Hand-over after the visit, for the design office.

The customer makes warehouse trucks and sells them through dealers to small factories. They want a driverless straddle pallet stacker, about 300 a year, to carry pallets from the line's end to low racks. Nobody rides on it or walks with it.

**Load.** 1,000 kg at a 600 mm load centre, lifted to 1,600 mm in 20 s or less. Pallets are 1,200 x 1,000 mm with boards underneath, and are taken from either face. The openings run from 180 to 350 mm each side of the middle and from 25 to 115 mm above the floor. There is 280 mm of free floor beside a standing pallet. Forks must be exchangeable to ISO 2328 class 2A.

**Routes.** Indoors, dry, level concrete with ridges up to 6 mm. Doors are 2,000 mm high. It must turn within a radius of 1,600 mm. It shares a 2,000 kg goods lift with its load, so the empty truck may weigh 950 kg.

**Duty.** At least 1 m/s laden. A seven-hour shift on one charge. It charges itself at the dealers' 24 V stations, from its left side. Their two power contacts lie one above the other, 72 mm apart, centred 440 mm above the floor, and reach 150 mm out from the station.

**Safety.** People work on the same floor, so ISO 3691-4 applies. It must stop within 0.8 m, laden and from full speed, when power fails. The load must stay up if the lift's supply line breaks or one control part sticks.

**Money.** 24,000 euros to build, and no more than 25,000 euros for tools in all.

**Their shop.** Machining, plate and sheet work, welding, painting, wiring and assembly. Regular suppliers cover iron and aluminium castings, forgings, plastic and rubber mouldings, formed sheet plastic, extrusions, gears, springs, hydraulics and electronics.

## Design

**What the pallet and the doors fix**

Boards under the pallet keep load wheels out of it, so the legs stand outside. A pallet taken by its long face is 1,200 mm wide. I set the legs 1,240 mm apart inside, which leaves 20 mm a side. Each leg is 120 mm wide. Beside a pallet taken by its 1,000 mm face, a leg takes 240 of the 280 mm of free floor.

Forks 100 mm wide on 530 mm centres cover 215 to 315 mm from the middle, inside the openings. They are 1,070 mm long. For a pallet 1,000 mm deep the truck stops 70 mm short, so the tips don't stick out. The load centre is then 570 mm.

**A mast that passes the door**

A single-stage mast is simpler. But the carriage's upper rollers sit 375 mm above the fork top, so at full lift the rails would have to reach 1,600 + 375 + 35 = 2,010 mm, over the door. I use two stages, with chains that move the forks twice as far as the ram. The highest point in travel is then the antennas, at 1,802 mm.

Two rams beside the channels would keep a driver's view open. There is no driver, so one ram in the middle saves a cylinder. It stands on a ball at each end, and the guide rollers alone take the tilting load.

**From the load to the ram**

The ram lifts load and carriage twice over, plus the inner mast: (2 x 1,154 + 104) x 9.81 = 23.7 kN. On a 55 mm bore that is 100 bar before friction; the relief valve opens at 140 bar, or 33 kN. At full stroke the balls are 1,827 mm apart and a 45 mm rod buckles at about 123 kN, 3.7 times that.

The pump's 7.1 L/min moves the ram at 50 mm/s and the forks at 100 mm/s, so the full 1,545 mm takes 15.5 s.

Each leaf chain carries 5.7 kN and breaks at 33 kN. The load hangs 725 mm ahead of the chains. With the carriage's own weight that makes about 7.5 kN m; over rollers 325 mm apart, two a side, each takes 11.5 kN. I choose bearings 70.8 mm across in S355 channels of 100 x 50 x 14. The track pressure, about 680 MPa, is an estimate that needs a wear test.

A hose-burst valve sits in the ram's port. Two normally closed valves lie in series in the lowering line, and either holds the load. Two check valves, also in series, part the ram from the pump: a single one, stuck open, would let the load sink back through the pump. The second costs a little pressure. The relief valve sits on the pump's side of both.

**Legs and rocking rollers**

Laden, each leg carries about 6.5 kN. One roller rated for 700 kg (6.9 kN) would have almost no reserve, so two share the load on a rocking bogie. It swings 5 degrees each way, which lets one roller stand 9.8 mm above the other.

The leg is a 120 x 80 x 6 tube in S355. From roller pivot to root is 660 mm, so it bends with 4.3 kN m: about 80 MPa, and 1.4 mm of sag.

**One wheel that drives and steers**

Two driven wheels steered by their speed difference would turn about a point between them. At this end of the truck the fork tips would sweep more than 1,605 mm, and the load rollers would scrub. One wheel that steers 90 degrees each way puts the turning point between the load rollers. The bumper's corner then sweeps about 1,450 mm. It also needs only one traction motor, gearbox and brake, plus a smaller steering motor.

- **Traction.** The motor gives 4.8 N m x 28 x 0.9 = 121 N m, or 1,150 N at the 210 mm wheel. Rolling 1,800 kg takes about 350 N at 2 %; the rest accelerates it. At 3,000 rpm it would run 1.18 m/s; the drive holds it to 1.05.
- **Steering.** Turning the tyre on the spot takes roughly 0.6 x 4,400 N x 76 mm / 4 = 50 N m. The 40:1 reducer and the 5:1 ring are rated for 150.
- **Brake.** 8 N m x 28 gives 2,130 N at the floor, under the tyre's grip of 2,640 N. From 1.05 m/s the laden truck stops in 0.47 m plus reaction.

The motor stands on the fixed race and doesn't steer, so its leads follow only the suspension.

**Keeping that wheel on the floor**

Casters and legs already make four supports, so a rigid drive wheel would lose grip in every dip. Its plate slides on four posts, 20 mm down and 8 mm up. Four springs press with 900 N each; with the drive's own weight the wheel carries 4.4 kN.

The posts must be parallel, and the welded deck won't be flat. They stand in pockets of a separate 20 mm bed, milled in one set-up and bolted down on shims and spherical washers.

**Plate, tube and one formed cover**

At 300 a year and with 25,000 euros for tools, an injection-moulded cover is out, and so are patterns for a cast chassis. The chassis is cut plate, sawn bar and tube, welded: S355 for the mast channels, carriage, base plate and leg tubes, mostly S235 elsewhere. The cover is 3 mm ABS, vacuum-formed on one mould, with 3 degrees of draft and large radii. Four M6 screws hold it, and a flat bar under the top deck carries the rear edge of its roof.

Battery, drives, gearbox, slewing ring, ram, pump, forks, wheels and sensors are bought. Forged forks hook on to a 407 mm carriage.

**Energy, sight and leads**

A lead-acid battery for this shift weighs about 200 kg and would use up the mass reserve. The lithium iron phosphate pack weighs 58 kg. Eight cells give 25.6 V x 200 Ah x 0.9 = 4.6 kWh, or 7.2 h at an estimated mean draw of 640 W.

The charging block stands on a neck, with its face 640 mm from the middle. The station then has to reach 100 mm over the leg.

A safety scanner on each leg looks along the sides. The skirt hides a wedge of floor from both, so a third hangs in its nose. The fork cable runs beside the chains over its own pulley, and a spring takes up its slack. The hose bends at 85 mm radius.

**Putting it together and getting at it**

Chassis, inner mast, carriage, skirt and post are welded and painted first. Bogies and casters follow. The drive is built on its plate and bed, then wheeled into the deck's well, which is open to the front; it comes out the same way. Ram, mast and carriage go in from above, then yoke, chains and forks. Panels, pump and battery enter from the front, before skirt and cover close it.

**Check against the note**

- **Load and lift:** 1,000 kg to 1,600 mm in 15.5 s of the 20 s allowed; met by calculation. At a 600 mm load centre the load lies 50 mm past the bogie pivots, so stability with raised forks is to be worked out, braking included, and then tested.
- **Pallets:** openings, free floor and ISO 2328 met. The openings are 90 mm high; forks 40 mm thick, with their tops 90 mm above the floor, have 25 mm to spare above and below. With only 20 mm a side, docking on the long face is to be tested.
- **Door and turning:** met, 1,802 mm under a door of 2,000 and about 1,450 mm of the 1,600 allowed.
- **Mass:** estimated at 800 kg; a tally of the pieces comes nearer 860. Both are under 950; to be weighed.
- **Ridges:** 6 mm is within the 8 mm of upward travel. Starting laden with both legs' rollers against a sharp ridge would take about 3.9 kN, more than the tyre's grip, so it would stall. The control then backs off 60 mm, which keeps the bogie's other roller clear of the ridge, and takes it at 0.3 m/s, where 1,800 kg carry 81 J and lifting 13 kN by 3 mm takes 39 J. Reaching that speed in 60 mm takes 1,350 N, and 350 N for rolling. These 1,700 N are more than the motor's lasting 1,150 N, but the drive's short peak of 200 A, against 80 A lasting, gives 2.5 times that, and they are within the tyre's grip; to be tested. A 10 mm step would put a bogie on its stop.
- **Speed:** met, 1.05 m/s under the limit below. Forks first, or with forks raised, I allow only 0.3 m/s.
- **Stopping:** 0.47 m plus reaction; to be tested. With the wheel 20 mm down its load falls to 2.8 kN and it slides. From the motor's 1.18 m/s the distance would then grow to about 0.75 m plus reaction, which would probably miss the 0.8 m. The traction drive's safe speed is therefore set to 1.05 m/s, laden or empty: 1,800 x 1.05² / (2 x 0.6 x 2,800) = 0.59 m, or 0.61 m at the tally's 860 kg. That leaves 0.19 m, or 0.18 s, for the reaction; the delays of drive and brake have to be added up against it. Each millimetre of tyre wear costs 80 N until a shim comes out.
- **Shift:** not shown. 7.2 h is only 3 % over the seven hours, on an estimated draw and new cells. The draw has to be worked out from a shift's runs and lifts, with an allowance for the cells' ageing, and then measured; above 658 W even new cells fall short and the battery must grow.
- **Charging:** met, 72 mm apart and centred 439 mm high for the station's 440, with 100 of its 150 mm of reach used.
- **Load holding:** met for a burst hose, one stuck lowering valve or one stuck check valve, since the other of each pair holds. ISO 3691-4 as a whole is to be tested, once the performance level of each safety function is worked out.
- **Cost and tools:** not costed, so both stay open. Before release, parts and work have to be priced at 300 a year against 24,000 euros, and all tools against 25,000. The single ram, single drive, welded plate and formed cover serve it.

The second check valve is part of the bought pack. The speed limit and the run at ridges are settings of the control and have no shape in the model. No truck should be released before all three are in and tested.

design.py (build123d, millimetres) builds the pieces and their assembly, and ends with product, the parts list, where each made piece names the folder of its shop programs. Its other words: bodies: what moves as one, the first standing still; joins: how the copies of a body hold; joints: a tree, each at 0 in the pose drawn; stops: copies that meet at the end of a range; couples: gears, screws, belts and cables; rolls: how it runs on the floor; springs: their two ends; cables: drawn only; order: each copy with the way it comes from, and how far; show: about six seconds of the product at work; along: threaded on before the wire is fixed; carries: the load of its use; yearly: how many are made in a year; spec: the ratings, loads, sizes and flows of such a product; drives: what moves each axis; tools: tool points with their payload; unit: two parts of one bought reducer or screw. Part 1 of 5:

FILE: design.py
"""Driverless straddle pallet stacker: 1,000 kg at 600 mm, lifted to 1,600 mm. The forks point along +X."""
import math
from functools import cache

from build123d import *


UP, DOWN, REAR, FRONT, RIGHT, LEFT = (0, 0, 1), (0, 0, -1), (1, 0, 0), (-1, 0, 0), (0, 1, 0), (0, -1, 0)
SIDES = (-1, 1)
CLEAR = {3: 3.4, 4: 4.5, 5: 5.5, 6: 6.6, 8: 9, 10: 11, 12: 13.5, 16: 17.5}  # ISO 273 clearance holes
PITCH = {3: 0.5, 4: 0.7, 5: 0.8, 6: 1, 8: 1.25, 10: 1.5, 12: 1.75, 16: 2, 20: 2.5}
BUTTON_HOLE = 22.5  # IEC 60947-5-1 panel hole
PORT_D, PORT_PITCH, PORT_DEEP = 16.66, 1.337, 18  # G3/8 port, ISO 228
SEAT_PRESS = 0.01  # N7 seats, for outer rings that turn under their load
SENSOR_PORT = 13.16  # G1/4 port, ISO 228
GLAND_THREAD = (12, 1.5)  # EN 62444 cable gland
WASHER_M6, WASHER_M12, CONE_WASHER_M8 = (6.4, 12, 1.6), (13, 24, 2.5), (8.4, 18, 2)  # ISO 7089; DIN 6796


def corners(u, v, centre=(0, 0)):
    """Four points, u and v to each side of a centre."""
    return [(centre[0] + i * u, centre[1] + j * v) for i in SIDES for j in SIDES]


def polar(radius, angle):
    return radius * math.cos(math.radians(angle)), radius * math.sin(math.radians(angle))


def bolt_circle(diameter, count, start=0):
    return [polar(diameter / 2, start + k * 360 / count) for k in range(count)]


def mirrored(points):
    """An outline on the left, continued on the right."""
    return [*points, *[(x, -y) for x, y in reversed(points)]]


# Body
BODY_HALF, BODY_BACK, BODY_TOP, WALL = 420, 250, 1268, 8
INSIDE_HALF, BULKHEAD_X = BODY_HALF - WALL, BODY_BACK - WALL
BASE_Z, BASE_T = 41, 20
BASE_TOP = BASE_Z + BASE_T
SEAM_GAP, SIDE_TOP, TOP_T, TOP_BEVEL = 3, 1200, 5, 36
DECK_Z, DECK_T, DECK_FRONT, WELL_D = 130, 12, -195, 320
DECK_TOP = DECK_Z + DECK_T
SHELF_Z, SHELF_T, SHELF_FRONT = 700, 10, -80
SHELF_TOP = SHELF_Z + SHELF_T
BOSS_D, BOSS_L = 20, 20
DECK_RISER, SHELF_RISER = (150, 372), (90, -320)  # cable ways

# Cover
COVER_FOOT, COVER_BACK, COVER_WALL, COVER_DRAFT, COVER_BLEND = 230, 140, 3, 3, 8
FACE_X, BROW_X, FACE_R, CORNER_R = -218, -246, 1700, 140
BROW_Z, BROW_STEP, ROOF_SLOPE = 1038, 28, 8
TONGUE_Z, TONGUE_HALF = 966, 92
RECESS_Z, RECESS_DEPTH, RECESS_RAMP = (505, 800), 24, 45
KICK_Z, KICK_HALF = 335, 170
NOTCH_Z, NOTCH_RISE, NOTCH_R = 1124, 15, 25
LUG_X, LUG_Z, LUG_L, LUG_H = -33, (337, 860), 54, 40
COVER_LEDGE_X, COVER_LEDGE_W, COVER_LEDGE_L, COVER_LEDGE_T = 126, 30, 720, 5
STRIP_X, STRIP_L, STRIP_SCREW_Y, STRIP_LEAD_Y = -5, 450, 180, -140
STOP_FRONT_Z, STOP_SIDE, STOP_BOX, STOP_FLANGE, STOP_SCREWS = 1045, (66, 920), (70, 52), 4, corners(27, 50)
KEY_AT = (165, 895)
ISOLATOR_AT, ISOLATOR_D, ISOLATOR_STUD, ISOLATOR_SCREWS = (65, 1060), 50, 15, corners(26, 26)
INLET_AT, INLET_D, INLET_SCREWS = (135, 1060), 36, corners(21, 21)  # for a hand charger
SIDE_FLANGE, SIDE_DEEP = 4, 40  # of both

# Skirt and bumper
SKIRT_FRONT, SKIRT_HALF, SKIRT_END, SKIRT_CORNER, SKIRT_T = -213, 497, 30, 116, 4
LEDGE_Z, LEDGE_T, LEDGE_OUT = 105, 5, 36
LEDGE_TOP, SKIRT_TOP = LEDGE_Z + LEDGE_T, COVER_FOOT - 1
RAIL_OUT, RAIL_R, RAIL_Z = 32, 80, 40
BUMPER_Z, BUMPER_H, BUMPER_DEEP, BUMPER_SCREW_Z = 34, 58, 42, 66
BUMPER_SCREWS = [*[((SKIRT_FRONT - RAIL_OUT, y, BUMPER_SCREW_Z), REAR) for y in (-300, 0, 300)],
                 *[((-20, s * (SKIRT_HALF + RAIL_OUT), BUMPER_SCREW_Z), (0, -s, 0)) for s in SIDES]]
BUMPER_LEAD_Y = -120
SKIRT_BOSSES = [(x, s * y) for x, y in ((-160, 250), (-50, 380)) for s in SIDES]
NOSE_TOP, NOSE_HALF, NOSE_DEEP, NOSE_SCREW_Z, NOSE_SCREW_Y = 212, 50, 56, 184, 20
NOSE_BODY, NOSE_HEAD = (80, 46), (60, 40)  # the scanner's case and optics: across, high
NOSE_BACK = SKIRT_FRONT - NOSE_DEEP + NOSE_BODY[0]  # the scanner's back lies inside the skirt

# Legs
LEG_Y, LEG_W, LEG_H, LEG_Z, LEG_WALL = 680, 120, 80, 23, 6
LEG_FRONT, LEG_WINDOW, LEG_TIP, TIP_T, TIP_CORNER, TIP_R = 55, 996, 1275, 12, 32, 24
LEG_TOP, LEG_INSIDE = LEG_Z + LEG_H, LEG_Y - LEG_W / 2
ROOT_X, ROOT_T, WEB_T = (130, 445), 12, 10
LEG_LEAD = (190, 76)  # x and z of the cable way through the root
LEG_SCANNER_X, LEG_SCANNER_SCREW = 118, 41
ROLLER_X, ROLLER_D, ROLLER_W, CORE_D, AXLE_D = (1050, 1160), 85, 70, 68, 20
ROLLER_BEARING = (20, 47, 14)  # 6204
BOGIE_X, BOGIE_Z, BOGIE_W, ROCKER_T = sum(ROLLER_X) / 2, ROLLER_D / 2, LEG_W - 2 * TIP_T - 1, 10
PIVOT_D, PIVOT_BUSH, PIVOT_GROOVE = 16, 18, (14, 6.4)
ROCK_PIN, ROCK_HOLE, ROCK_ARM, ROCKER_FOOT = (12, 20), 17, 28, 22
ROCK_SEAT = ROCK_PIN[0] - 0.02  # reamed under size for the pin's press fit
ROCK = 2 * math.degrees(math.asin((ROCK_HOLE - ROCK_PIN[0]) / 4 / ROCK_ARM))

# Casters
CASTER_X, CASTER_Y, CASTER_TRAIL, CASTER_D, CASTER_HOLES = 70, 260, 35, 100, (52.5, 40)

# Drive and steering
STEER_X, WHEEL_D, WHEEL_W, RIM_D = 20, 210, 76, 174
WHEEL_Z = WHEEL_D / 2
HUB_Y, HUB_T, HUB_PILOT, WHEEL_BOLTS = 28, 12, 50, bolt_circle(76, 5, 90)
COUNTER_Y, HELICAL_RATIO, BEVEL_RATIO = 75, 4, 7
CASE_TOP, RING_H = 270, 30
MODULE, RING_TEETH, PINION_TEETH, BACKLASH = 2.5, 120, 24, 0.2
PINION_Y = MODULE * (RING_TEETH + PINION_TEETH) / 2
RACE_D, RING_BORE, OUTER_PCD = 218, 166, 254
RACE_PILOT, MOTOR_PILOT, PILOT_H, MOTOR_Z, MOTOR_WEB = 172, 110, 4, 290, 15
OUTER_BOLTS, INNER_BOLTS, MOTOR_BOLTS = bolt_circle(OUTER_PCD, 8, 22.5), bolt_circle(194, 8, 22.5), bolt_circle(146, 4, 45)
MOUNT_Z, MOUNT_T, MOUNT_HALF = 315, 15, (175, 235)
LIFTING_HOLES = [(s * 70, -s * 205) for s in SIDES]  # for DIN 580 M10 eye bolts
MOUNT_TOP = MOUNT_Z + MOUNT_T
MOTOR_D, MOTOR_L, BRAKE_L, CODER_L = 124, 200, 40, 20
STEER_RANGE = 90
STEER_PINS = [polar(OUTER_PCD / 2, 90 + s * (STEER_RANGE + 9)) for s in SIDES]  # they meet the lug 2.7 degrees past the range
STEER_SWITCHES = [polar(OUTER_PCD / 2, 90 + s * (STEER_RANGE - 4)) for s in SIDES]  # they slow the servo over the last 7 degrees
REDUCER_PILOT, REDUCER_BOLTS, REDUCER_L, SERVO_L = 60, corners(35, 35), 90, 115
FEEDBACK_PILOT, FEEDBACK_BOLTS = 36, [(-32, 0), (32, 0)]
PINION_Z, PINION_W, PINION_HUB, PINION_BORE = 272, 28, 12, 20
PINION_SEAT, PINION_SHOULDER, PINION_WASHER, CENTRE_HOLE = 36, 25, (CLEAR[6], 32, 4), (6, 16)  # DIN 332 D centre hole
STEER_SHAFT_END = PINION_Z + PINION_W + PINION_HUB - PINION_SEAT - MOUNT_TOP
FEEDBACK_W, FEEDBACK_BORE, FEEDBACK_HUB, FEEDBACK_CLIP = 14, 10, 26, (8, 16, 1)
FEEDBACK_Z = CASE_TOP + RING_H - FEEDBACK_W
KEYWAYS = {PINION_BORE: (6, 2.8), FEEDBACK_BORE: (3, 1.4)}  # DIN 6885: width, and depth in the hub
GUIDES, GUIDE_D, GUIDE_PLAY, GUIDE_FOOT, DROOP, BUMP = corners(135, 150), 20, 0.2, 35, 20, 8
BED_HALF, BED_T, BED_WELL, BED_POCKET, BED_FEET = (190, 220), 20, 300, 8, corners(140, 195)
BED_SHIM, BED_WASHER = (13, 30, 6), (13, 24, 8)  # the shims level the bed, and come out as the tyre wears; DIN 6319 spherical washer and seat
BED_TOOLING = corners(80, 195)  # these holes hold the bed on the mill
BED_Z = DECK_TOP + BED_SHIM[2] + BED_WASHER[2]
GUIDE_SEAT, GUIDE_Z = GUIDE_FOOT + 0.5, BED_Z + BED_T - BED_POCKET
BUSH_D, BUSH_L, BUSH_RIM, BUSH_FLANGE, BUSH_PCD, NIPPLE_TURN = 36, 130, 68, 20, 56, 45  # the grease nipples point forward and outward
SPRING_D, SPRING_WIRE, SPRING_COILS, SPRING_L, SPRING_FREE = 44, 6, 12, 110, 155  # 900 N each, 20 N/mm
SPRING_Z = MOUNT_TOP + BUSH_FLANGE
GUIDE_TOP = SPRING_Z + SPRING_L

# Mast
MAST_X, MAST_HALF, CHANNEL = 385, 330, (100, 50, 14)
MAST_FRONT, MAST_BACK = MAST_X - CHANNEL[0] / 2, MAST_X + CHANNEL[0] / 2
STAGE_GAP, PIN_COLLAR = 7, 5
INNER_HALF = MAST_HALF - CHANNEL[1] - STAGE_GAP
CARRIAGE_HALF = INNER_HALF - CHANNEL[1] - STAGE_GAP
INNER_Z, CAP_Z, CAP_T, CAP_X, CAP_HALF = 100, 1305, 30, (290, 465), 325
TIE_Z, TIE_H, TIE_T = 165, 45, 18
INNER_ROLLERS, CARRIAGE_ROLLERS = (135, 465), (165, 490)
TRACK_ROLLER, PIN_SPIGOT, PAD_T, SHIM_T = (35, 70.8, 30), 25, 6.5, 1  # 11.5 kN on 26 of tread: 680 MPa on the track
PAD_Z = PIN_COLLAR + TRACK_ROLLER[2] + SHIM_T
LIFT_STROKE, LIFT_POSE, LIFT_HEIGHT = 790, 30, 1600
FINGER_GAP = 30  # under the cap when the mast is fully down; ISO 13854 asks for 25
MAST_TOP = CAP_Z - LIFT_POSE - FINGER_GAP
BRACE_H, BRACE_T = 110, 12
BRACE_Z = (BASE_TOP, 790, MAST_TOP - BRACE_H)
GUSSET_X, GUSSET_Z, GUSSET_R = (320, 405, 425), (370, 415, 500), 60
CAP_STOP_X = 375
MAST_FOOT, LASHING = (ROOT_X[1] - MAST_FRONT, 30, 70), (70, 42)

# Ram, chains and hydraulic pack
RAM_X, RAM_D, RAM_BORE, ROD_D, RAM_BAY = 380, 65, 55, 45, 82
RAM_FLOOR, RAM_TOP, PISTON_L, PORT_Z, PORT_X, PORT_FACE = 135, 1065, 50, 117, -29, 26
BEAM_X, BEAM_T, BEAM_H, BEAM_WINDOW, BEAM_HOLE = 291, 20, BRACE_H, (56, 36), 30
BALL_Z, BALL_D, BALL_NECK, BALL_GRIP = (85, 1152), 36, 26, 9
FOOT_SPIGOT, SWIVEL_D, SWIVEL_SHANK = 24, 54, 40
YOKE_TOP, YOKE_T, YOKE_X, YOKE_HALF, YOKE_SEAT_W = 1100, 40, (270, 332, 352), 130, 40
YOKE_BOLTS = [(x, s * (MAST_HALF - YOKE_SEAT_W / 2)) for s in SIDES for x in (285, 317)]
CROSSHEAD, ROD_SOCKET, CROSSHEAD_BOLT_X = (80, 70, 130), 30, 25
CROSSHEAD_Z = CAP_Z - CROSSHEAD[2]
SHEAVE_Z, SHEAVE_R, SHEAVE_W, SHEAVE_FLANGE, SHEAVE_BEARING, SPACER_L = 1240, 50, 38, 10, (25, 52, 15), 8  # 6205
CHAIN_D, CHAIN_Y = 15, CROSSHEAD[1] / 2 + SPACER_L + SHEAVE_W / 2
FORK_CABLE_D, PULLEY_W, PULLEY_D, PULLEY_FLANGE, WASHER_T = 6, 20, 124, 6, 5
TENSION_D, TENSION_BORE, TENSION_FLANGE, TENSION_RANGE = 20, 10.5, 4, (-5, 20)
TENSION_SPRING_D, TENSION_WIRE, TENSION_COILS, TENSION_L, TENSION_FREE = 27, 1.6, 8, 45, 70  # 13 N, and 23 N at the end of its travel
PULLEY_Y = CHAIN_Y + SHEAVE_W / 2 + SPACER_L + PULLEY_W / 2
SHEAVE_AXLE_Y = (-CHAIN_Y - SHEAVE_W / 2, PULLEY_Y + PULLEY_W / 2 + 1)
ANCHOR_D, ANCHOR_HEAD, ANCHOR_STUD, ANCHOR_RISE = 25, 26, 92, 30
ANCHOR_PIN, ANCHOR_PIN_Z, ANCHOR_SLOT, ANCHOR_FLOOR = 6, 18, 8, 9.5  # for the inner link of ISO 4347 leaf chain LH1023
ANCHOR_EAR, ANCHOR_FLANK = 7.5, 30  # radius about the pin, and slope; the next link's outer plates come to 8.3 from the pin
ANCHOR_SECTION = [(0, -ANCHOR_STUD), (13, -ANCHOR_STUD), (16, 1.5 - ANCHOR_STUD), (16, 0), (ANCHOR_D, 0), (ANCHOR_D, ANCHOR_HEAD), (0, ANCHOR_HEAD)]
PUMP_X, PUMP_Y, PUMP_BOLTS, TANK_D, MANIFOLD_H, PUMP_PORT_Y = 130, 318, corners(45, 78), 130, 50, 290
PUMP_MOTOR_BOLTS, PUMP_DRIVE_Z, PUMP_DRIVE_SCREWS = [(-48, -52), (48, 52)], 120, [(0, -72), (0, 72)]
PUMP_PORT_Z, VALVES_Y, PRESSURE_Y, RELIEF_Y = SHELF_TOP + MANIFOLD_H / 2, (-45, -6), 26, 52  # the seat valve, then the lowering valve
PUMP_SOCKETS = [*[(u, v) for v in (45, -45) for u in (-28, 0, 28)], (28, 0)]
HOSE_D, HOSE_R, HOSE_Y, HOSE_CLIP_Z, CLIP_ARM, CLIP_T = 13, 85, 160, (300, 560), 20, 2  # EN 857 1SC DN6: 225 bar, least radius 75
WIRE_X, WIRE_Y, WIRE_BOX, WIRE_OUTLET, WIRE_LEAD_Z, WIRE_SCREWS = 420, -125, (-40, 22), 80, 100, [(-9, -43), (-9, 43)]
LIFT_SWITCH_Y, SWITCH_L, SWITCH_GAP, SWITCH_SLOT = 228, 80, 3, (20, 12.5)  # a slot sets each lift switch 10 up or down
SWITCH_FACE = MAST_FRONT - TIE_T - SWITCH_GAP
FORK_LEAD = (250, 990)

# Carriage and forks: ISO 2328 class 2A, 407 high with a 16 x 13 lip
FORK_X, FORK_L, FORK_W, FORK_T, FORK_Y, FORK_Z = 555, 1070, 100, 40, 265, 115
LIFT_END = (LIFT_HEIGHT - FORK_Z) / 2  # the ram has 17.5 of stroke left there
LIFT_SWITCH_Z = (TIE_Z + 25, TIE_Z + TIE_H + LIFT_END)  # they see the mast tie: forks at travel height, and end of lift
FORK_TIP, FORK_TAPER, FORK_CORNER, SHANK_TOP = 24, 650, (50, 16), 596
SENSOR, SENSOR_STUB, SENSOR_SCREWS = (20, 32, 11), 10, [(-5, -12.5), (-5, 12.5)]
POCKET_L, POCKET_W, POCKET_ROOF, POCKET_EXIT, LENS_BACK = 90, 40, 9, 25, 12
GROOVE, GROOVE_Z, GUARD_T = 8, -POCKET_ROOF - SENSOR[2] / 2, 3
BAR_FACE = FORK_X - FORK_T
BAR_Z, BAR_SPAN, BAR_H, BAR_T, BAR_HALF, LIP = FORK_Z - FORK_T + 76, 407, 98, 30, 325, (16, 13)
BAR_BACK, BAR_TOP = BAR_FACE - BAR_T, BAR_Z + BAR_SPAN
NOTCH_Y, NOTCH_W, NOTCH_DEEP = (145, 205, FORK_Y), 10.5, 9
FORK_STOPS = [(-LIP[0] / 2, s * 312) for s in SIDES]  # ISO 3691-1: a fork can't slide off the bar
HOOK, HOOK_SLOT, HOOK_PLAY = (40, 60, 40), (17, 12), 2
FORK_LOCK = (-FORK_T - 10, 0, BAR_TOP + HOOK[2] - HOOK_SLOT[1] - FORK_Z)
CHEEK_X, CHEEK_Z, CHEEK_T = 345, (130, 523), 20  # 17 under the cap stops at the end of the ram's stroke
ANCHOR_PLATE_Z, ANCHOR_PLATE_T, ANCHOR_PLATE_X = 226, 25, 405
PALLET_SENSOR, SENSOR_LUG_T = (BAR_FACE - 6, FORK_Z + 12), 6  # it sees the edge of a deck board that lies on the forks
JUNCTION_X, JUNCTION_Y, JUNCTION_SCREW = 455, 150, 35

# Post, screen and head
POST_X, POST_HALF, SHEET, FOOT_T = (168, 226), 118, 3, 8
POST_Z = BODY_TOP + FOOT_T
POST_BOLTS = [(x, s * 140) for x in (182, 228) for s in SIDES]
DUCT_X, DUCT = 196, (36, 170)
SPEAKER_Y, SPEAKER_Z, SPEAKER_SCREWS = 62, 1318, [(0, -28), (0, 28)]
SCREEN_Z, SCREEN_BOX, SCREEN_CORNER, SCREEN_DEEP, SCREEN = 1460, (360, 190), 22, 50, (202, 134)
SCREEN_X = POST_X[0] - SCREEN_DEEP - 2 * SHEET
SCREEN_SCREWS, DISPLAY_SCREWS, DISPLAY_BODY = corners(160, 75), corners(106, 71), (190, 122, 30)
BUTTON_Y, BUTTON_Z, SIGNAL_Z = 145, 40, 0
HEAD_X, HEAD_HALF, HEAD_Z, HEAD_TOP = (45, 240), 115, 1660, 1790
HEAD_SCREWS = [(x, HEAD_Z + 19) for x in (78, 207)]
LIDAR_HALF, LIDAR_Z, LIDAR_FLANGE, LIDAR_SCREWS = 85, 1737, (6, 107), corners(99, 14, (0, 24))
BEACON, BEACON_D, BEACON_L, BEACON_SCREW = (140, 1730), 85, 58, 28
ANTENNA_X, ANTENNA_Y = 200, 70
RADIO_X = 120
LAMP_SIDE, LAMP_FRONT_Z, LAMP_REACH, LAMP_W, LAMP_SCREW, LAMP_DROP = (187, 1130), 1688, 62, 82, 24, 16

# Charging block
CHARGE_X, CHARGE_Z, CHARGE_FACE, CHARGE_DEEP = 82, 439, (220, 115), 90
NECK_X, NECK, NECK_L, CHARGE_FOOT_T, CHARGE_BACK_T, INSULATOR_T = 140, 80, 94, 12, 4, 20
CHARGE_BOLTS, INSULATOR_SCREWS = corners(48, 52, (NECK_X, CHARGE_Z)), corners(97, 45)
CHARGE_Y = BODY_HALF + CHARGE_FOOT_T + NECK_L + CHARGE_BACK_T + CHARGE_DEEP
POWER_STRIP, PILOT_STRIP, STRIP_T, INSULATOR_BORE = (160, 18), (56, 14), 8, (14, 9)
CHARGE_DUCT = 60
POWER_STRIPS, PILOT_STRIPS = [(0, 36), (0, -36)], [(-48, 10), (48, 10)]
CHARGE_LIP, INSULATOR_R = 20, 3
STUD_X, STUD_D, STUD_L, STUD_SPIGOT, LUG_T, LUG_ARM, LUG_BARREL = 50, 16, 20, 10, 3, 17, 25
STUDS = [(x + STUD_X, y) for x, y in POWER_STRIPS]

# Electrics
BATTERY_X, BATTERY_HALF, BATTERY_H = (-60, 230), 200, 290
BATTERY_BOLTS = [(x, s * 213) for x in (-35, 115) for s in SIDES]
PANEL_T = 6
PANEL_X = BULKHEAD_X - BOSS_L - PANEL_T
CONTROL_OUTLINE = [(-402, 725), (-235, 725), (-235, 1020), (270, 1020), (270, 1228), (-402, 1228),
                   *[(y, KEY_AT[1] + z) for y, z in ((-402, 15), (-384, 15), (-384, -15), (-402, -15))]]  # the notch lets it slide past the key switch
DRIVE_OUTLINE = [(-402, 180), (-245, 180), (-245, 595), (-60, 595), (-60, 692), (-402, 692)]
CONTROL_BOSSES = [(-388, 740), (-388, 1213), (-160, 1213), (255, 1213), (255, 1035), (-160, 1035)]
DRIVE_BOSSES = [*[(y, z) for y in (-388, -259) for z in (195, 670)], (-75, 670)]
DEVICES = {  # y, z, width, height, depth, sockets across, rows of sockets
    "Converter": (-345, 1125, 70, 120, 45, 2, 2),
    "Safety controller": (-235, 1125, 140, 120, 60, 7, 3),
    "Computer": (95, 1125, 150, 140, 60, 4, 1),
    "Network switch": (215, 1125, 56, 120, 50, 2, 2),
    "Main fuse": (-265, 945, 56, 70, 35, 3, 1),
    "Main contactor": (-352, 945, 84, 70, 65, 3, 1),
    "Charge contactor": (-352, 835, 84, 70, 65, 3, 1),
    "Charge fuse": (-265, 835, 56, 70, 35, 3, 1),
    "Control fuse": (-265, 1022, 44, 24, 30, 2, 1),
    "Return bar": (-308, 757, 126, 24, 25, 6, 1),
    "Traction drive": (-323, 545, 140, 190, 60, 4, 2),
    "Drive fuses": (-150, 645, 120, 44, 35, 4, 1),
    "Steering drive": (-323, 310, 130, 160, 45, 5, 2),
}
EAR, SOCKET_H = 8, 8
RADIO_BOX, JUNCTION_BOX = (90, 50, 26, 3, 1), (40, 2 * (JUNCTION_SCREW - EAR), 24, 2, 2)
BATTERY_POLES = [(ISOLATOR_AT[0] - ISOLATOR_STUD, 160), (20, -160), (110, -160), (INLET_AT[0], 160)]  # plus, minus, bus, charging port
BOARD_AT, BOARD, BOARD_T, STANDOFF = (-80, 1125), (160, 120), 1.6, 10
BOARD_HOLES = [(x, s * 55) for x in (-75, 0, 75) for s in SIDES]
BOARD_PLUGS = {name: (120 * k / (len(row) - 1) - 60, y) for y, row in (
    (44, ("bus", "fan", "right lamp", "head lamps", "start", "strip", "left lamp")), (-44, ("forks", "pilot", "charge coil", "supply"))) for k, name in enumerate(row)}
FAN_AT, FAN, FAN_GUARD_T, FAN_HOLES = (342, 1030), (120, 25), 2, corners(52.5, 52.5)  # 120 mm fan, holes 105 apart


# ---------------------------------------------------------------- features that many pieces share

def block(x, y, z, mode=Mode.ADD):
    """A box between two values on each axis."""
    with Locations((min(x), min(y), min(z))):
        Box(abs(x[1] - x[0]), abs(y[1] - y[0]), abs(z[1] - z[0]), align=Align.MIN, mode=mode)


def drum(d, length, at=(0, 0, 0), along=UP, mode=Mode.ADD):
    with Locations(Plane(at, z_dir=along)):
        Cylinder(d / 2, length, align=(Align.CENTER, Align.CENTER, Align.MIN), mode=mode)


def drill(d, depth, points, along=DOWN):
    for point in points:
        drum(d, depth, point, along, Mode.SUBTRACT)


def pierce(d, points):
    """Round holes in a sketch."""
    with Locations(*points):
        Circle(d / 2, mode=Mode.SUBTRACT)


def outline(points, radius=0):
    with BuildSketch() as sketch:
        area = sum(a[0] * b[1] - b[0] * a[1] for a, b in zip(points, [*points[1:], points[0]]))
        Polygon(*(points if area > 0 else points[::-1]), align=None)
        if radius:
            fillet(sketch.vertices(), radius)
    return sketch.sketch


def half_section(*points):
    """The section of a round piece, from pairs of diameter and height."""
    return Plane.XZ * outline([(d / 2, z) for d, z in points])


def inside_of(points, distance):
    """The line that runs at this distance to the left of the points."""
    ways = [(Vector(b) - Vector(a)).normalized() for a, b in zip(points, points[1:])]
    lefts = [Vector(-w.Y, w.X) for w in (ways[0], *ways, ways[-1])]
    return [Vector(p) + (a + b) * (distance / (1 + a.dot(b))) for p, a, b in zip(points, lefts, lefts[1:])]


def folded(points, thickness, radius, plane=Plane.XY):
    """The edge of a bent strip. The points run anticlockwise along its outside; radius is the inner one."""
    inner = inside_of(points, thickness)
    with BuildSketch(plane) as sketch:
        with BuildLine():
            FilletPolyline(*points, radius=radius + thickness)
            FilletPolyline(*inner, radius=radius)
            Line(points[0], inner[0])
            Line(points[-1], inner[-1])
        make_face()
    return sketch.sketch


def hollow_section(width, height, wall, plane):
    with BuildSketch(plane) as sketch:
        RectangleRounded(width, height, 2 * wall)
        RectangleRounded(width - 2 * wall, height - 2 * wall, wall, mode=Mode.SUBTRACT)
    return sketch.sketch


def hexagon(across, z=0):
    with BuildSketch(Plane.XY.offset(z)) as sketch:
        RegularPolygon(across / 2, 6, major_radius=False)
    return sketch.sketch


def teeth(count, z):
    """Involute teeth of 20 degrees, the first on +X."""
    pitch = MODULE * count / 2
    base, root, tip = pitch * math.cos(math.radians(20)), pitch - 1.25 * MODULE, pitch + MODULE
    involute = lambda r: math.degrees(math.tan(a := math.acos(min(base / r, 1))) - a)
    half = lambda r: math.degrees((math.pi * MODULE / 2 - BACKLASH) / (2 * pitch)) + involute(pitch) - involute(r)
    start, edges = max(base, root), []
    for k in range(count):
        point = lambda r, s, k=k: Vector(*polar(r, 360 * k / count + s * half(r)), z)
        for s in SIDES:
            edges.append(Edge.make_three_point_arc(point(start, s), point((start + tip) / 2, s), point(tip, s)))
            if start > root:
                edges.append(Edge.make_line(point(root, s), point(start, s)))
        edges += [Edge.make_line(point(tip, -1), point(tip, 1)), Edge.make_line(point(root, 1), point(root, -1, k + 1))]
    face = Face(Wire(edges))
    return face if face.normal_at().Z > 0 else -face


@cache
def ring(bore, outside, length):
    with BuildPart() as part:
        drum(outside, length)
        drill(bore, length, [(0, 0, length)])
    return part.part


def flat_bar(x, y, z):
    with BuildPart() as part:
        Box(x, y, z, align=(Align.MIN, Align.CENTER, Align.MIN))
    return part.part


# ---------------------------------------------------------------- chassis

def make_bulkhead():
    """Across the body, drawn in Y and Z. It backs the mast and carries the electrics."""
    top = BODY_TOP - TOP_T
    with BuildPart() as part:
        with BuildSketch():
            edge = [(INSIDE_HALF, BASE_Z), (INSIDE_HALF, top - TOP_BEVEL), (INSIDE_HALF - TOP_BEVEL, top)]
            add(outline([*edge, *[(-y, z) for y, z in reversed(edge)]]))
            pierce(32, [(PUMP_PORT_Y, PUMP_PORT_Z)])  # hose
            pierce(18, [FORK_LEAD, (WIRE_Y, WIRE_LEAD_Z)])  # cables
            with Locations(*[(LIFT_SWITCH_Y, z) for z in LIFT_SWITCH_Z]):
                SlotCenterToCenter(*SWITCH_SLOT, rotation=90, mode=Mode.SUBTRACT)
            pierce(4, [(FAN_AT[0] + y, FAN_AT[1] + z) for y, z in FAN_HOLES])
            with Locations(FAN_AT), GridLocations(0, 18, 1, 5):
                SlotOverall(90, 10, mode=Mode.SUBTRACT)
        extrude(amount=WALL)
    return part.part


def notch_height(x):
    """The slanting lower edge of the cover's brow."""
    return NOTCH_Z + x * math.tan(math.radians(NOTCH_RISE))


def side_plate(charging):
    """Drawn in X and Z. Its front edge follows the cover."""
    step = COVER_BACK + SEAM_GAP
    with BuildPart() as part:
        with BuildSketch() as sketch:
            add(outline([(SEAM_GAP, BASE_Z), (BODY_BACK, BASE_Z), (BODY_BACK, SIDE_TOP), (step, SIDE_TOP),
                         (step, notch_height(step) - SEAM_GAP), (SEAM_GAP, notch_height(SEAM_GAP) - SEAM_GAP)]))
            fillet(sketch.vertices().group_by(Axis.X)[0].sort_by(Axis.Y)[-1], NOTCH_R - SEAM_GAP)
            pierce(18, [STOP_SIDE, LEG_LEAD])
            pierce(14, [LAMP_SIDE])
            pierce(4, [(STOP_SIDE[0] + x, STOP_SIDE[1] + z) for x, z in STOP_SCREWS])
            pierce(5, [(LAMP_SIDE[0] + s * LAMP_SCREW, LAMP_SIDE[1]) for s in SIDES])
            if charging:
                pierce(CHARGE_DUCT, [(NECK_X, CHARGE_Z)])
                pierce(CLEAR[8], CHARGE_BOLTS)
                pierce(BUTTON_HOLE, [KEY_AT])
            else:
                for (x, z), d, screws in ((ISOLATOR_AT, ISOLATOR_D, ISOLATOR_SCREWS), (INLET_AT, INLET_D, INLET_SCREWS)):
                    pierce(d + 1, [(x, z)])
                    pierce(5, [(x + u, z + v) for u, v in screws])
        extrude(amount=WALL)
    return part.part


def make_left_side():
    return side_plate(charging=True)


def make_right_side():
    return side_plate(charging=False)


def make_top_deck():
    edge = [(BODY_HALF, SIDE_TOP), (BODY_HALF, BODY_TOP - TOP_BEVEL), (BODY_HALF - TOP_BEVEL, BODY_TOP)]
    with BuildPart() as part:
        extrude(folded([*edge, *[(-y, z) for y, z in reversed(edge)]], TOP_T, TOP_T, Plane.YZ.offset(COVER_BACK + SEAM_GAP)),
                BODY_BACK - COVER_BACK - SEAM_GAP, dir=REAR)
        with BuildSketch(Plane.XY.offset(BODY_TOP)):
            with Locations((DUCT_X, 0)):
                RectangleRounded(*DUCT, 10)
            with Locations(*POST_BOLTS):
                Circle(CLEAR[8] / 2)
        extrude(amount=-TOP_T, mode=Mode.SUBTRACT)
    return part.part


def make_deck():
    """The floor of the drive bay, with a well in which the drive swings. The well is open to the front, so that the drive goes in and out at its own height."""
    with BuildPart() as part:
        with BuildSketch():
            add(outline(mirrored([(BULKHEAD_X, -INSIDE_HALF), (DECK_FRONT + 55, -INSIDE_HALF), (DECK_FRONT, 55 - INSIDE_HALF)])))
            with Locations((DECK_FRONT, 0)):
                SlotCenterToCenter(2 * (STEER_X - DECK_FRONT), WELL_D, mode=Mode.SUBTRACT)
            pierce(CLEAR[12] + 1, [(STEER_X + x, y) for x, y in BED_FEET])
            pierce(24, [(STEER_X + x, y) for x, y in GUIDES if x > 0])  # room for the rear posts' screws
            pierce(CLEAR[8], SKIRT_BOSSES)
            pierce(8, [p for s in SIDES for p in corners(*CASTER_HOLES, (CASTER_X, s * CASTER_Y))])
            with Locations(*[(DECK_RISER[0], s * DECK_RISER[1]) for s in SIDES]):
                RectangleRounded(130, 50, 15, mode=Mode.SUBTRACT)
        extrude(amount=DECK_T)
    return part.part


def make_shelf():
    """Carries the battery, and the hydraulic pack in an open slot."""
    with BuildPart() as part:
        with BuildSketch():
            add(outline(mirrored([(BULKHEAD_X, -INSIDE_HALF), (0, -INSIDE_HALF), (SHELF_FRONT, -BATTERY_HALF - 40)])))
            with Locations((PUMP_X - 200, PUMP_Y)):
                SlotCenterToCenter(400, TANK_D + 4, mode=Mode.SUBTRACT)
            with Locations(SHELF_RISER):
                RectangleRounded(160, 150, 20, mode=Mode.SUBTRACT)
            pierce(8, [*BATTERY_BOLTS, *[(PUMP_X + x, PUMP_Y + y) for x, y in PUMP_BOLTS]])
        extrude(amount=SHELF_T)
    return part.part


def make_base_plate():
    """Runs under the mast from leg to leg."""
    with BuildPart() as part:
        with BuildSketch():
            add(outline(mirrored([(BODY_BACK, -BODY_HALF), (ROOT_X[0], -BODY_HALF), (ROOT_X[0], -LEG_INSIDE), (ROOT_X[1], -LEG_INSIDE)])))
            pierce(FOOT_SPIGOT, [(RAM_X, 0)])
            pierce(12, [(BODY_BACK, s * BODY_HALF) for s in SIDES])  # reliefs
        extrude(amount=BASE_T)
        drill(5, 14, [(WIRE_X + x, WIRE_Y + y, BASE_T) for x, y in WIRE_SCREWS])
    return part.part


def make_ram_beam():
    """On edge beside the ram, drawn in Y and Z. It takes the ram's thrust across to the mast's feet."""
    with BuildPart() as part:
        with BuildSketch():
            with Locations((0, BASE_TOP)):
                Rectangle(2 * (MAST_HALF - BRACE_T), BEAM_H, align=(Align.CENTER, Align.MIN))
            with Locations((0, PORT_Z)):
                SlotOverall(*BEAM_WINDOW, mode=Mode.SUBTRACT)  # hose
            pierce(BEAM_HOLE, [(WIRE_Y, WIRE_LEAD_Z)])  # cable
        extrude(amount=BEAM_T)
    return part.part


def make_root_top():
    with BuildPart() as part:
        extrude(outline([(ROOT_X[0], BODY_HALF), (BODY_BACK, BODY_HALF), (BODY_BACK, MAST_HALF), (ROOT_X[1], MAST_HALF),
                         (ROOT_X[1], LEG_INSIDE), (ROOT_X[0], LEG_INSIDE)]), ROOT_T)
    return part.part


def make_front_web():
    return flat_bar(WEB_T, LEG_INSIDE - BODY_HALF, LEG_TOP - ROOT_T - BASE_TOP)


def make_rear_web():
    return flat_bar(WEB_T, LEG_INSIDE - MAST_HALF, LEG_TOP - ROOT_T - BASE_TOP)


def make_mast_brace():
    with BuildPart() as part:
        with BuildSketch():
            Rectangle(MAST_FRONT - BODY_BACK, BRACE_H, align=Align.MIN)
        extrude(amount=BRACE_T)
    return part.part


def make_mast_gusset():
    """Laps the outer channel from the bulkhead, drawn in X and Z. Its top edge sweeps up along the channel."""
    (knee, horn, back), (low, top, tip), foot = GUSSET_X, GUSSET_Z, LEG_TOP + MAST_FOOT[2]
    with BuildPart() as part:
        with BuildSketch() as sketch:
            add(outline([(BODY_BACK, foot), (back, foot), (back, tip), (horn, tip), (horn, top), (knee, top), (BODY_BACK, low)]))
            fillet(sketch.vertices().sort_by_distance((horn, top, 0))[0], GUSSET_R)
        extrude(amount=BRACE_T)
    return part.part


def make_mast_foot():
    """Stiffens the mast where it meets the leg's root. A screw plugs the hole that takes a lashing eye."""
    with BuildPart() as part:
        add(flat_bar(*MAST_FOOT))
        drill(12, MAST_FOOT[1], [(LASHING[0], -MAST_FOOT[1] / 2, LASHING[1])], RIGHT)
    return part.part


def make_cover_lug():
    with BuildPart() as part:
        with BuildSketch() as sketch:
            with Locations((SEAM_GAP - LUG_X - 0.5, 0)):
                Rectangle(LUG_L, LUG_H, align=(Align.MAX, Align.CENTER))
            fillet(sketch.vertices().group_by(Axis.X)[0], 8)
            pierce(6, [(0, 0)])
        extrude(amount=WALL / 2, both=True)
    return part.part


def make_cover_ledge():
    """Lies under the top deck's front edge. The rear edge of the cover's roof rests on it."""
    return flat_bar(COVER_LEDGE_W, COVER_LEDGE_L, COVER_LEDGE_T)


def make_boss():
    with BuildPart() as part:
        revolve(half_section((8, 0), (BOSS_D, 0), (BOSS_D, BOSS_L - 1), (BOSS_D - 2, BOSS_L), (8, BOSS_L)))
    return part.part


# ---------------------------------------------------------------- legs and load rollers

def make_leg():
    """Drilled through top and bottom, so that it serves either side; the lower holes drain it."""
    with BuildPart() as part:
        extrude(hollow_section(LEG_W, LEG_H, LEG_WALL, Plane.YZ.offset(LEG_FRONT + LEG_WALL)), LEG_WINDOW - LEG_FRONT - 2 * LEG_WALL)
        drill(22, LEG_H, [(LEG_SCANNER_X, 0, LEG_H / 2)])
        drill(5, LEG_H, [(LEG_SCANNER_X + s * LEG_SCANNER_SCREW, 0, LEG_H / 2) for s in SIDES])
        drill(18, LEG_WALL, [(LEG_LEAD[0], LEG_W / 2, s * (LEG_LEAD[1] - LEG_Z - LEG_H / 2)) for s in SIDES], LEFT)
    return part.part


def make_leg_cap():
    with BuildPart() as part:
        with BuildSketch():
            RectangleRounded(LEG_W, LEG_H, 2 * LEG_WALL)
        extrude(amount=LEG_WALL)
    return part.part


def leg_tip_path():
    """The outside of the flat bar that wraps the rollers."""
    corner = TIP_CORNER + TIP_T / 2 * (2 - math.sqrt(2))
    return mirrored([(LEG_WINDOW, -LEG_W / 2), (LEG_TIP - corner, -LEG_W / 2), (LEG_TIP, corner - LEG_W / 2)])


def make_leg_tip():
    with BuildPart() as part:
        extrude(folded(leg_tip_path(), TIP_T, TIP_R - TIP_T / 2), LEG_H, dir=UP)
        drill(PIVOT_D, LEG_W, [(BOGIE_X, -LEG_W / 2, BOGIE_Z - LEG_Z)], RIGHT)
        drill(6, BOGIE_Z - LEG_Z, [(BOGIE_X, (LEG_W - TIP_T) / 2, 0)], UP)
        drill(ROCK_SEAT, TIP_T, [(BOGIE_X, LEG_W / 2, BOGIE_Z + ROCK_ARM - LEG_Z)], LEFT)
    return part.part


def make_rocker_plate():
    """Drawn in X and Z about the pivot. A pair of them shares a leg's load between its two rollers; a pin in the top hole ends their swing."""
    reach = ROLLER_X[1] - BOGIE_X
    half = [(reach + 18, -ROCKER_FOOT), (reach + 18, 18), (15, ROCK_ARM + 17)]
    with BuildPart() as part:
        with BuildSketch():
            add(outline([*half, *[(-x, z) for x, z in reversed(half)]], 8))
            pierce(AXLE_D, [(s * reach, 0) for s in SIDES])
            pierce(PIVOT_BUSH, [(0, 0)])
            pierce(ROCK_HOLE, [(0, ROCK_ARM)])
        extrude(amount=ROCKER_T)
        drill(5, ROCKER_FOOT, [(s * reach, -ROCKER_FOOT, ROCKER_T / 2) for s in SIDES], RIGHT)
    return part.part


def make_roller_core():
    seat, width = ROLLER_BEARING[1] - SEAT_PRESS, ROLLER_BEARING[2]
    with BuildPart() as part:
        revolve(half_section((seat + 1, 0), (CORE_D, 0), (CORE_D, ROLLER_W), (seat + 1, ROLLER_W), (seat, ROLLER_W - 0.5), (seat, ROLLER_W - width),
                             (seat - 5, ROLLER_W - width), (seat - 5, width), (seat, width), (seat, 0.5)))
    return part.part


def tyre(bore, outside, width, edge):
    with BuildPart() as part:
        revolve(half_section((bore, 0), (outside - 2 * edge, 0), (outside, edge), (outside, width - edge), (outside - 2 * edge, width), (bore, width)))
    return part.part


def make_roller_tyre():
    return tyre(CORE_D, ROLLER_D, ROLLER_W, 2)


def axle(d, length):
    """0.02 under size, to slide through its bearings."""
    with BuildPart() as part:
        drum(d - 0.02, length)
        chamfer(part.edges().filter_by(GeomType.CIRCLE), 1)
    return part.part


def make_roller_axle():
    return axle(AXLE_D, BOGIE_W)


def make_bogie_pin():
    """A set screw in its groove keeps it in the leg."""
    d, width = PIVOT_GROOVE
    with BuildPart() as part:
        add(axle(PIVOT_D, LEG_W))
        with Locations((0, 0, LEG_W - (TIP_T + width) / 2)):
            add(ring(d, PIVOT_D + 1, width), mode=Mode.SUBTRACT)
    return part.part


def make_roller_spacer():
    return ring(21, 25, ROLLER_W - 2 * ROLLER_BEARING[2])


def make_roller_collar():
    return ring(21, 25, (BOGIE_W - ROLLER_W) / 2 - ROCKER_T)


# ---------------------------------------------------------------- drive mount and steering

def bush_screws():
    return [(x + u, y + v) for x, y in GUIDES for u, v in bolt_circle(BUSH_PCD, 4)]


def make_drive_bed():
    """Its pockets stand the guide posts parallel. It lies on shims and spherical washers, so that the welded deck can't twist it."""
    with BuildPart() as part:
        with BuildSketch():
            RectangleRounded(2 * BED_HALF[0], 2 * BED_HALF[1], 40)
            pierce(BED_WELL, [(0, 0)])
            pierce(CLEAR[12], GUIDES)
            pierce(12, BED_FEET)
            pierce(CLEAR[8], BED_TOOLING)
        extrude(amount=BED_T)
        drill(GUIDE_SEAT, BED_POCKET, [(x, y, BED_T) for x, y in GUIDES])
    return part.part


def make_drive_plate():
    with BuildPart() as part:
        with BuildSketch():
            RectangleRounded(2 * MOUNT_HALF[0], 2 * MOUNT_HALF[1], 40)
            pierce(RACE_PILOT, [(0, 0)])
            pierce(BUSH_D, GUIDES)
            pierce(6, bush_screws())
            pierce(CLEAR[10], INNER_BOLTS)
            pierce(10, LIFTING_HOLES)
            pierce(REDUCER_PILOT, [(0, -PINION_Y)])
            pierce(6, [(x, y - PINION_Y) for x, y in REDUCER_BOLTS])
            pierce(FEEDBACK_PILOT, [(0, PINION_Y)])
            pierce(5, [(x, y + PINION_Y) for x, y in FEEDBACK_BOLTS])
            pierce(12, [*STEER_PINS, *STEER_SWITCHES])  # M12; M12 x 1
        extrude(amount=MOUNT_T)
    return part.part


def make_guide_post():
    """Its shoulder stops the drive when the wheel drops."""
    d, length, shoulder = GUIDE_D - GUIDE_PLAY, GUIDE_TOP - GUIDE_Z, SPRING_Z - BUSH_L - DROOP - GUIDE_Z
    with BuildPart() as part:
        revolve(half_section((0, 0), (GUIDE_FOOT, 0), (GUIDE_FOOT, shoulder), (d + 2, shoulder), (d, shoulder + 1), (d, length - 1), (d - 2, length), (0, length)))
        drill(12, 28, [(0, 0, length)])
        drill(12, 24, [(0, 0, 0)], UP)
    return part.part


def make_guide_bush():
    """Greased through its flange, high enough over the plate for a coupler, and long enough that the wheel's push doesn't cock it on its post."""
    body, neck = BUSH_D - 0.05, BUSH_L - BUSH_FLANGE
    with BuildPart() as part:
        revolve(half_section((GUIDE_D + 3, 0), (body - 2, 0), (body, 1), (body, neck), (BUSH_RIM, neck), (BUSH_RIM, BUSH_L), (GUIDE_D, BUSH_L), (GUIDE_D, 1.5)))
        drill(CLEAR[6], BUSH_FLANGE, [(x, y, BUSH_L) for x, y in bolt_circle(BUSH_PCD, 4, NIPPLE_TURN)])
        for d, depth in ((5, BUSH_RIM / 2), (6, 8)):
            drill(d, depth, [(-BUSH_RIM / 2, 0, BUSH_L - BUSH_FLANGE / 2)], REAR)
    return part.part


def make_drive_spring():  # drawn as a tube of its fitted length
    return ring(SPRING_D - 2 * SPRING_WIRE, SPRING_D, SPRING_L)


def make_spring_seat():
    """Its sleeve guides the spring and stops the drive when the wheel rises."""
    sleeve = SPRING_L - BUMP
    with BuildPart() as part:
        revolve(half_section((21, -sleeve), (27, -sleeve), (29, 1 - sleeve), (29, 0), (48, 0), (48, 9), (46, 10), (CLEAR[12], 10), (CLEAR[12], 0), (21, 0)))
    return part.part

def pinion(width, hub, bore, screw):
    """Keyed, with a set screw in its hub."""
    key, deep = KEYWAYS[bore]
    with BuildPart() as part:
        extrude(teeth(PINION_TEETH, 0), width)
        drum(hub, width + PINION_HUB)
        drill(bore, width + PINION_HUB, [(0, 0, 0)], UP)
        block((0, bore / 2 + deep), (-key / 2, key / 2), (0, width + PINION_HUB), Mode.SUBTRACT)
        drill(screw, hub / 2, [(0, -hub / 2, width + PINION_HUB / 2)], RIGHT)
    return part.part


def make_steering_pinion():
    return pinion(PINION_W, 40, PINION_BORE, 6)


def make_pinion_washer():
    """A screw in the shaft's end draws it up, and the pinion against the shaft's shoulder."""
    return ring(*PINION_WASHER)


def make_feedback_pinion():
    return pinion(FEEDBACK_W, FEEDBACK_HUB, FEEDBACK_BORE, 4)


# ---------------------------------------------------------------- mast

def channel(length, rollers=()):
    """Upright, with its back on Y = 0 and its flanges toward +Y."""
    width, depth, wall = CHANNEL
    with BuildPart() as part:
        with BuildSketch():
            Rectangle(width, depth, align=(Align.CENTER, Align.MIN))
            with Locations((0, wall)):
                Rectangle(width - 2 * wall, depth, align=(Align.CENTER, Align.MIN), mode=Mode.SUBTRACT)
        extrude(amount=length)
        drill(PIN_SPIGOT, wall, [(0, 0, z) for z in rollers], RIGHT)
    return part.part


def make_outer_channel():
    return channel(MAST_TOP - BASE_TOP)


def make_inner_channel():
    return channel(CAP_Z - INNER_Z, [z - INNER_Z for z in INNER_ROLLERS])


def make_mast_tie():
    return flat_bar(TIE_T, 2 * INNER_HALF, TIE_H)


def make_mast_cap():
    with BuildPart() as part:
        with BuildSketch():
            add(outline(mirrored([(CAP_X[0], -CAP_HALF), (CAP_X[1], -CAP_HALF)]), 15))
            pierce(CLEAR[12], [(RAM_X + s * CROSSHEAD_BOLT_X, 0) for s in SIDES])
            pierce(16, [(CAP_STOP_X, s * (CARRIAGE_HALF - CHEEK_T / 2)) for s in SIDES])
        extrude(amount=CAP_T)
    return part.part


def make_roller_pin():
    seat, spigot, top = TRACK_ROLLER[0] - 0.02, PIN_SPIGOT - 0.2, PIN_COLLAR + TRACK_ROLLER[2]
    with BuildPart() as part:
        revolve(half_section((0, -12), (spigot - 2, -12), (spigot, -11), (spigot, 0), (48, 0), (48, PIN_COLLAR), (seat, PIN_COLLAR), (seat, top - 1), (seat - 2, top), (0, top)))
        drill(8, 20, [(0, 0, top)])
    return part.part


def make_thrust_pad():
    """Holds a guide roller on its pin and bears sideways on the channel's web."""
    with BuildPart() as part:
        revolve(half_section((CLEAR[8], 0), (45, 0), (45, PAD_T - 1), (43, PAD_T), (19, PAD_T), (CLEAR[8], PAD_T - 5)))
    return part.part


# ---------------------------------------------------------------- ram and chains

def ball(z, mode=Mode.ADD):
    with Locations((0, 0, z)):
        Sphere(BALL_D / 2, mode=mode)


def make_ram_foot():
    """The lower ball seat. With a ball at each end the ram leans with the mast, and takes no side load."""
    top, spigot = BALL_Z[0] + BALL_GRIP - BASE_TOP, FOOT_SPIGOT - 0.2
    with BuildPart() as part:
        revolve(half_section((0, 1 - BASE_T), (spigot - 2, 1 - BASE_T), (spigot, 2 - BASE_T), (spigot, 0), (RAM_D, 0), (RAM_D, top - 8), (RAM_D - 16, top), (0, top)))
        ball(BALL_Z[0] - BASE_TOP, Mode.SUBTRACT)
        drill(10, 20, [(0, 0, 1 - BASE_T)], UP)
    return part.part


def make_ram_tube():
    """From the middle of its ball. Seals, guide rings and wiper are left out"""
    floor, port, top = (z - BALL_Z[0] for z in (RAM_FLOOR, PORT_Z, RAM_TOP))
    head, base = floor + PISTON_L + LIFT_STROKE, BALL_D / 2 - 2
    with BuildPart() as part:
        revolve(half_section((0, 0), (BALL_NECK, 0), (BALL_NECK, base), (RAM_D - 4, base), (RAM_D, base + 2), (RAM_D, top - 2), (RAM_D - 4, top),
                             (ROD_D + 0.1, top), (ROD_D + 0.1, head), (RAM_BORE, head), (RAM_BORE, floor), (0, floor)))
        ball(0)
        drill(9, floor - port + 4, [(0, 0, floor)])  # oil way
        drill(9, RAM_D / 2, [(0, 0, port)], FRONT)
        drill(PORT_FACE, RAM_D / 2, [(PORT_X, 0, port)], FRONT)  # sealing face, ISO 1179-1
        drill(PORT_D, PORT_DEEP, [(PORT_X, 0, port)], REAR)
        drill(3, RAM_D / 2, [(0, 0, head - 2)], FRONT)  # breather
    return part.part


def make_ram_rod():
    """With its piston, from the piston's underside."""
    centre = BALL_Z[1] - RAM_FLOOR - LIFT_POSE
    with BuildPart() as part:
        revolve(half_section((0, 0), (RAM_BORE - 0.1, 0), (RAM_BORE - 0.1, PISTON_L), (ROD_D, PISTON_L), (ROD_D, centre - 30), (BALL_NECK, centre - 20), (BALL_NECK, centre), (0, centre)))
        ball(centre)
    return part.part


def make_rod_swivel():
    """The upper ball seat, from the shoulder on which the crosshead rests."""
    shank, centre = ROD_SOCKET - 1, BALL_Z[1] - CROSSHEAD_Z
    with BuildPart() as part:
        revolve(half_section((0, centre - BALL_GRIP), (SWIVEL_D - 8, centre - BALL_GRIP), (SWIVEL_D, centre - BALL_GRIP + 4), (SWIVEL_D, 0),
                             (SWIVEL_SHANK, 0), (SWIVEL_SHANK, shank - 1), (SWIVEL_SHANK - 2, shank), (0, shank)))
        ball(centre, Mode.SUBTRACT)
    return part.part


def make_ram_yoke():
    """Across the outer mast, clear of the ram. The fixed chain ends pull it up against its seats."""
    front, end, back = YOKE_X
    with BuildPart() as part:
        with BuildSketch():
            add(outline(mirrored([(front, -MAST_HALF), (end, -MAST_HALF), (end, -YOKE_HALF - 30), (back, -YOKE_HALF)]), 5))
            pierce(RAM_BAY, [(RAM_X, 0)])
            pierce(CLEAR[10], YOKE_BOLTS)
            pierce(CLEAR[16], [(RAM_X - SHEAVE_R, s * CHAIN_Y) for s in SIDES])
            pierce(TENSION_D, [(RAM_X - SHEAVE_R, PULLEY_Y)])
        extrude(amount=YOKE_T)
    return part.part


def make_yoke_seat():
    """Welded under the top brace, between bulkhead and outer channel."""
    with BuildPart() as part:
        add(flat_bar(MAST_FRONT - BODY_BACK, YOKE_SEAT_W, BRACE_Z[2] - YOKE_TOP))
        drill(10, 26, [(x - BODY_BACK, 0, 0) for x, _ in YOKE_BOLTS[:2]], UP)
    return part.part


def make_tension_sleeve():
    """Slides in the yoke, from whose underside it is drawn. The fork cable's gland sits in its top; its spring takes up the chains' stretch and wear."""
    (low, high), slide, guide = TENSION_RANGE, TENSION_D - 0.2, TENSION_SPRING_D - 2 * TENSION_WIRE - 1
    top, foot, rim = YOKE_T - low, -TENSION_L - TENSION_FLANGE, TENSION_SPRING_D + 3
    with BuildPart() as part:
        revolve(half_section((TENSION_BORE, foot), (rim, foot), (rim, -TENSION_L), (guide, -TENSION_L), (guide, -high), (slide, -high), (slide, top - 0.5), (slide - 1, top), (TENSION_BORE, top)))
        drill(GLAND_THREAD[0], 10, [(0, 0, top)])
    return part.part


def make_tension_spring():  # drawn as a tube of its fitted length
    return ring(TENSION_SPRING_D - 2 * TENSION_WIRE, TENSION_SPRING_D, TENSION_L)


def make_crosshead():
    x, y, z = CROSSHEAD
    with BuildPart() as part:
        Box(x, y, z, align=(Align.CENTER, Align.CENTER, Align.MIN))
        drill(SWIVEL_SHANK + 0.1, ROD_SOCKET, [(0, 0, 0)], UP)
        drill(SHEAVE_BEARING[0], y, [(0, -y / 2, SHEAVE_Z - CROSSHEAD_Z)], RIGHT)
        drill(12, 28, [(s * CROSSHEAD_BOLT_X, 0, z) for s in SIDES])
        drill(8, x / 2, [(x / 2, 0, ROD_SOCKET / 2), (x / 2, 0, SHEAVE_Z - CROSSHEAD_Z)], FRONT)
    return part.part


def make_sheave_axle():
    length = SHEAVE_AXLE_Y[1] - SHEAVE_AXLE_Y[0]
    with BuildPart() as part:
        add(axle(SHEAVE_BEARING[0], length))
        drill(10, 22, [(0, 0, length)])
        drill(10, 22, [(0, 0, 0)], UP)
    return part.part


def make_sheave():
    seat, width = SHEAVE_BEARING[1] - SEAT_PRESS, SHEAVE_BEARING[2]
    tread, rim = 2 * SHEAVE_R - CHAIN_D, 2 * SHEAVE_R + 8
    with BuildPart() as part:
        revolve(half_section((seat + 1, 0), (rim, 0), (rim, SHEAVE_FLANGE), (tread, SHEAVE_FLANGE), (tread, SHEAVE_W - SHEAVE_FLANGE),
                             (rim, SHEAVE_W - SHEAVE_FLANGE), (rim, SHEAVE_W), (seat + 1, SHEAVE_W),
                             (seat, SHEAVE_W - 0.5), (seat, SHEAVE_W - width), (seat - 6, SHEAVE_W - width), (seat - 6, width), (seat, width), (seat, 0.5)))
    return part.part


def make_sheave_spacer():
    return ring(26, 30, SPACER_L)


def make_end_washer():
    return ring(CLEAR[10], 30, WASHER_T)


def make_cable_pulley():
    """Its flanges run half a cable's width under the mast cap, which keeps the cable in the groove."""
    tread, bore, far = 2 * SHEAVE_R - FORK_CABLE_D, SHEAVE_BEARING[0] + 0.2, PULLEY_W - PULLEY_FLANGE
    with BuildPart() as part:
        revolve(half_section((bore, 0), (PULLEY_D, 0), (PULLEY_D, PULLEY_FLANGE), (tread, PULLEY_FLANGE), (tread, far), (PULLEY_D, far), (PULLEY_D, PULLEY_W), (bore, PULLEY_W)))
    return part.part


def make_chain_anchor():
    """A clevis for the chain's end link, on an M16 stud whose nuts take up 14 of wear."""
    apex = ANCHOR_PIN_Z + ANCHOR_EAR / math.sin(math.radians(ANCHOR_FLANK))
    half = (apex + ANCHOR_STUD) * math.tan(math.radians(ANCHOR_FLANK))
    with BuildPart() as part:
        revolve(half_section(*ANCHOR_SECTION))
        with BuildSketch(Plane.XZ) as ears:
            add(outline([(-half, -ANCHOR_STUD), (half, -ANCHOR_STUD), (0, apex)]))
            fillet(ears.vertices().sort_by(Axis.Y)[-1], ANCHOR_EAR)
        extrude(amount=ANCHOR_D, both=True, mode=Mode.INTERSECT)
        block((-ANCHOR_D, ANCHOR_D), (-ANCHOR_SLOT / 2, ANCHOR_SLOT / 2), (ANCHOR_FLOOR, ANCHOR_HEAD), Mode.SUBTRACT)
        drill(ANCHOR_PIN, ANCHOR_D, [(0, -ANCHOR_D / 2, ANCHOR_PIN_Z)], RIGHT)
    return part.part


# ---------------------------------------------------------------- carriage and forks

def make_lower_bar():
    """Its lip points up, on the fork face X = 0."""
    with BuildPart() as part:
        block((-BAR_T, 0), (-BAR_HALF, BAR_HALF), (-BAR_H, 0))
        block((-BAR_T, -LIP[0]), (-BAR_HALF, BAR_HALF), (-LIP[1], 0), Mode.SUBTRACT)
    return part.part


def make_upper_bar():
    """The same bar, with notches for the forks' locks and a stop screw at each end."""
    with BuildPart() as part:
        add(make_lower_bar())
        with Locations(*[(0, s * y, 0) for y in NOTCH_Y for s in SIDES]):
            Box(2 * BAR_T, NOTCH_W, 2 * NOTCH_DEEP, mode=Mode.SUBTRACT)
        drill(8, 22, [(x, y, 0) for x, y in FORK_STOPS])
    return part.part


def make_sensor_lug():
    """Hangs under the middle of the lower bar; drawn in X and Z about the pallet sensor's lens."""
    (x, z), foot = PALLET_SENSOR, -SENSOR[1] / 2 - 4
    back, step, front = BAR_BACK - x, BAR_FACE - LIP[0] - x, BAR_FACE - 2 - x
    with BuildPart() as part:
        with BuildSketch():
            add(outline([(back, foot), (front, foot), (front, BAR_Z - z), (step, BAR_Z - z), (step, BAR_Z + LIP[1] - z), (back, BAR_Z + LIP[1] - z)]))
            pierce(3, SENSOR_SCREWS)
        extrude(amount=SENSOR_LUG_T)
    return part.part


def make_carriage_post():
    return flat_bar(BAR_T, 60, BAR_SPAN - 2 * BAR_H)
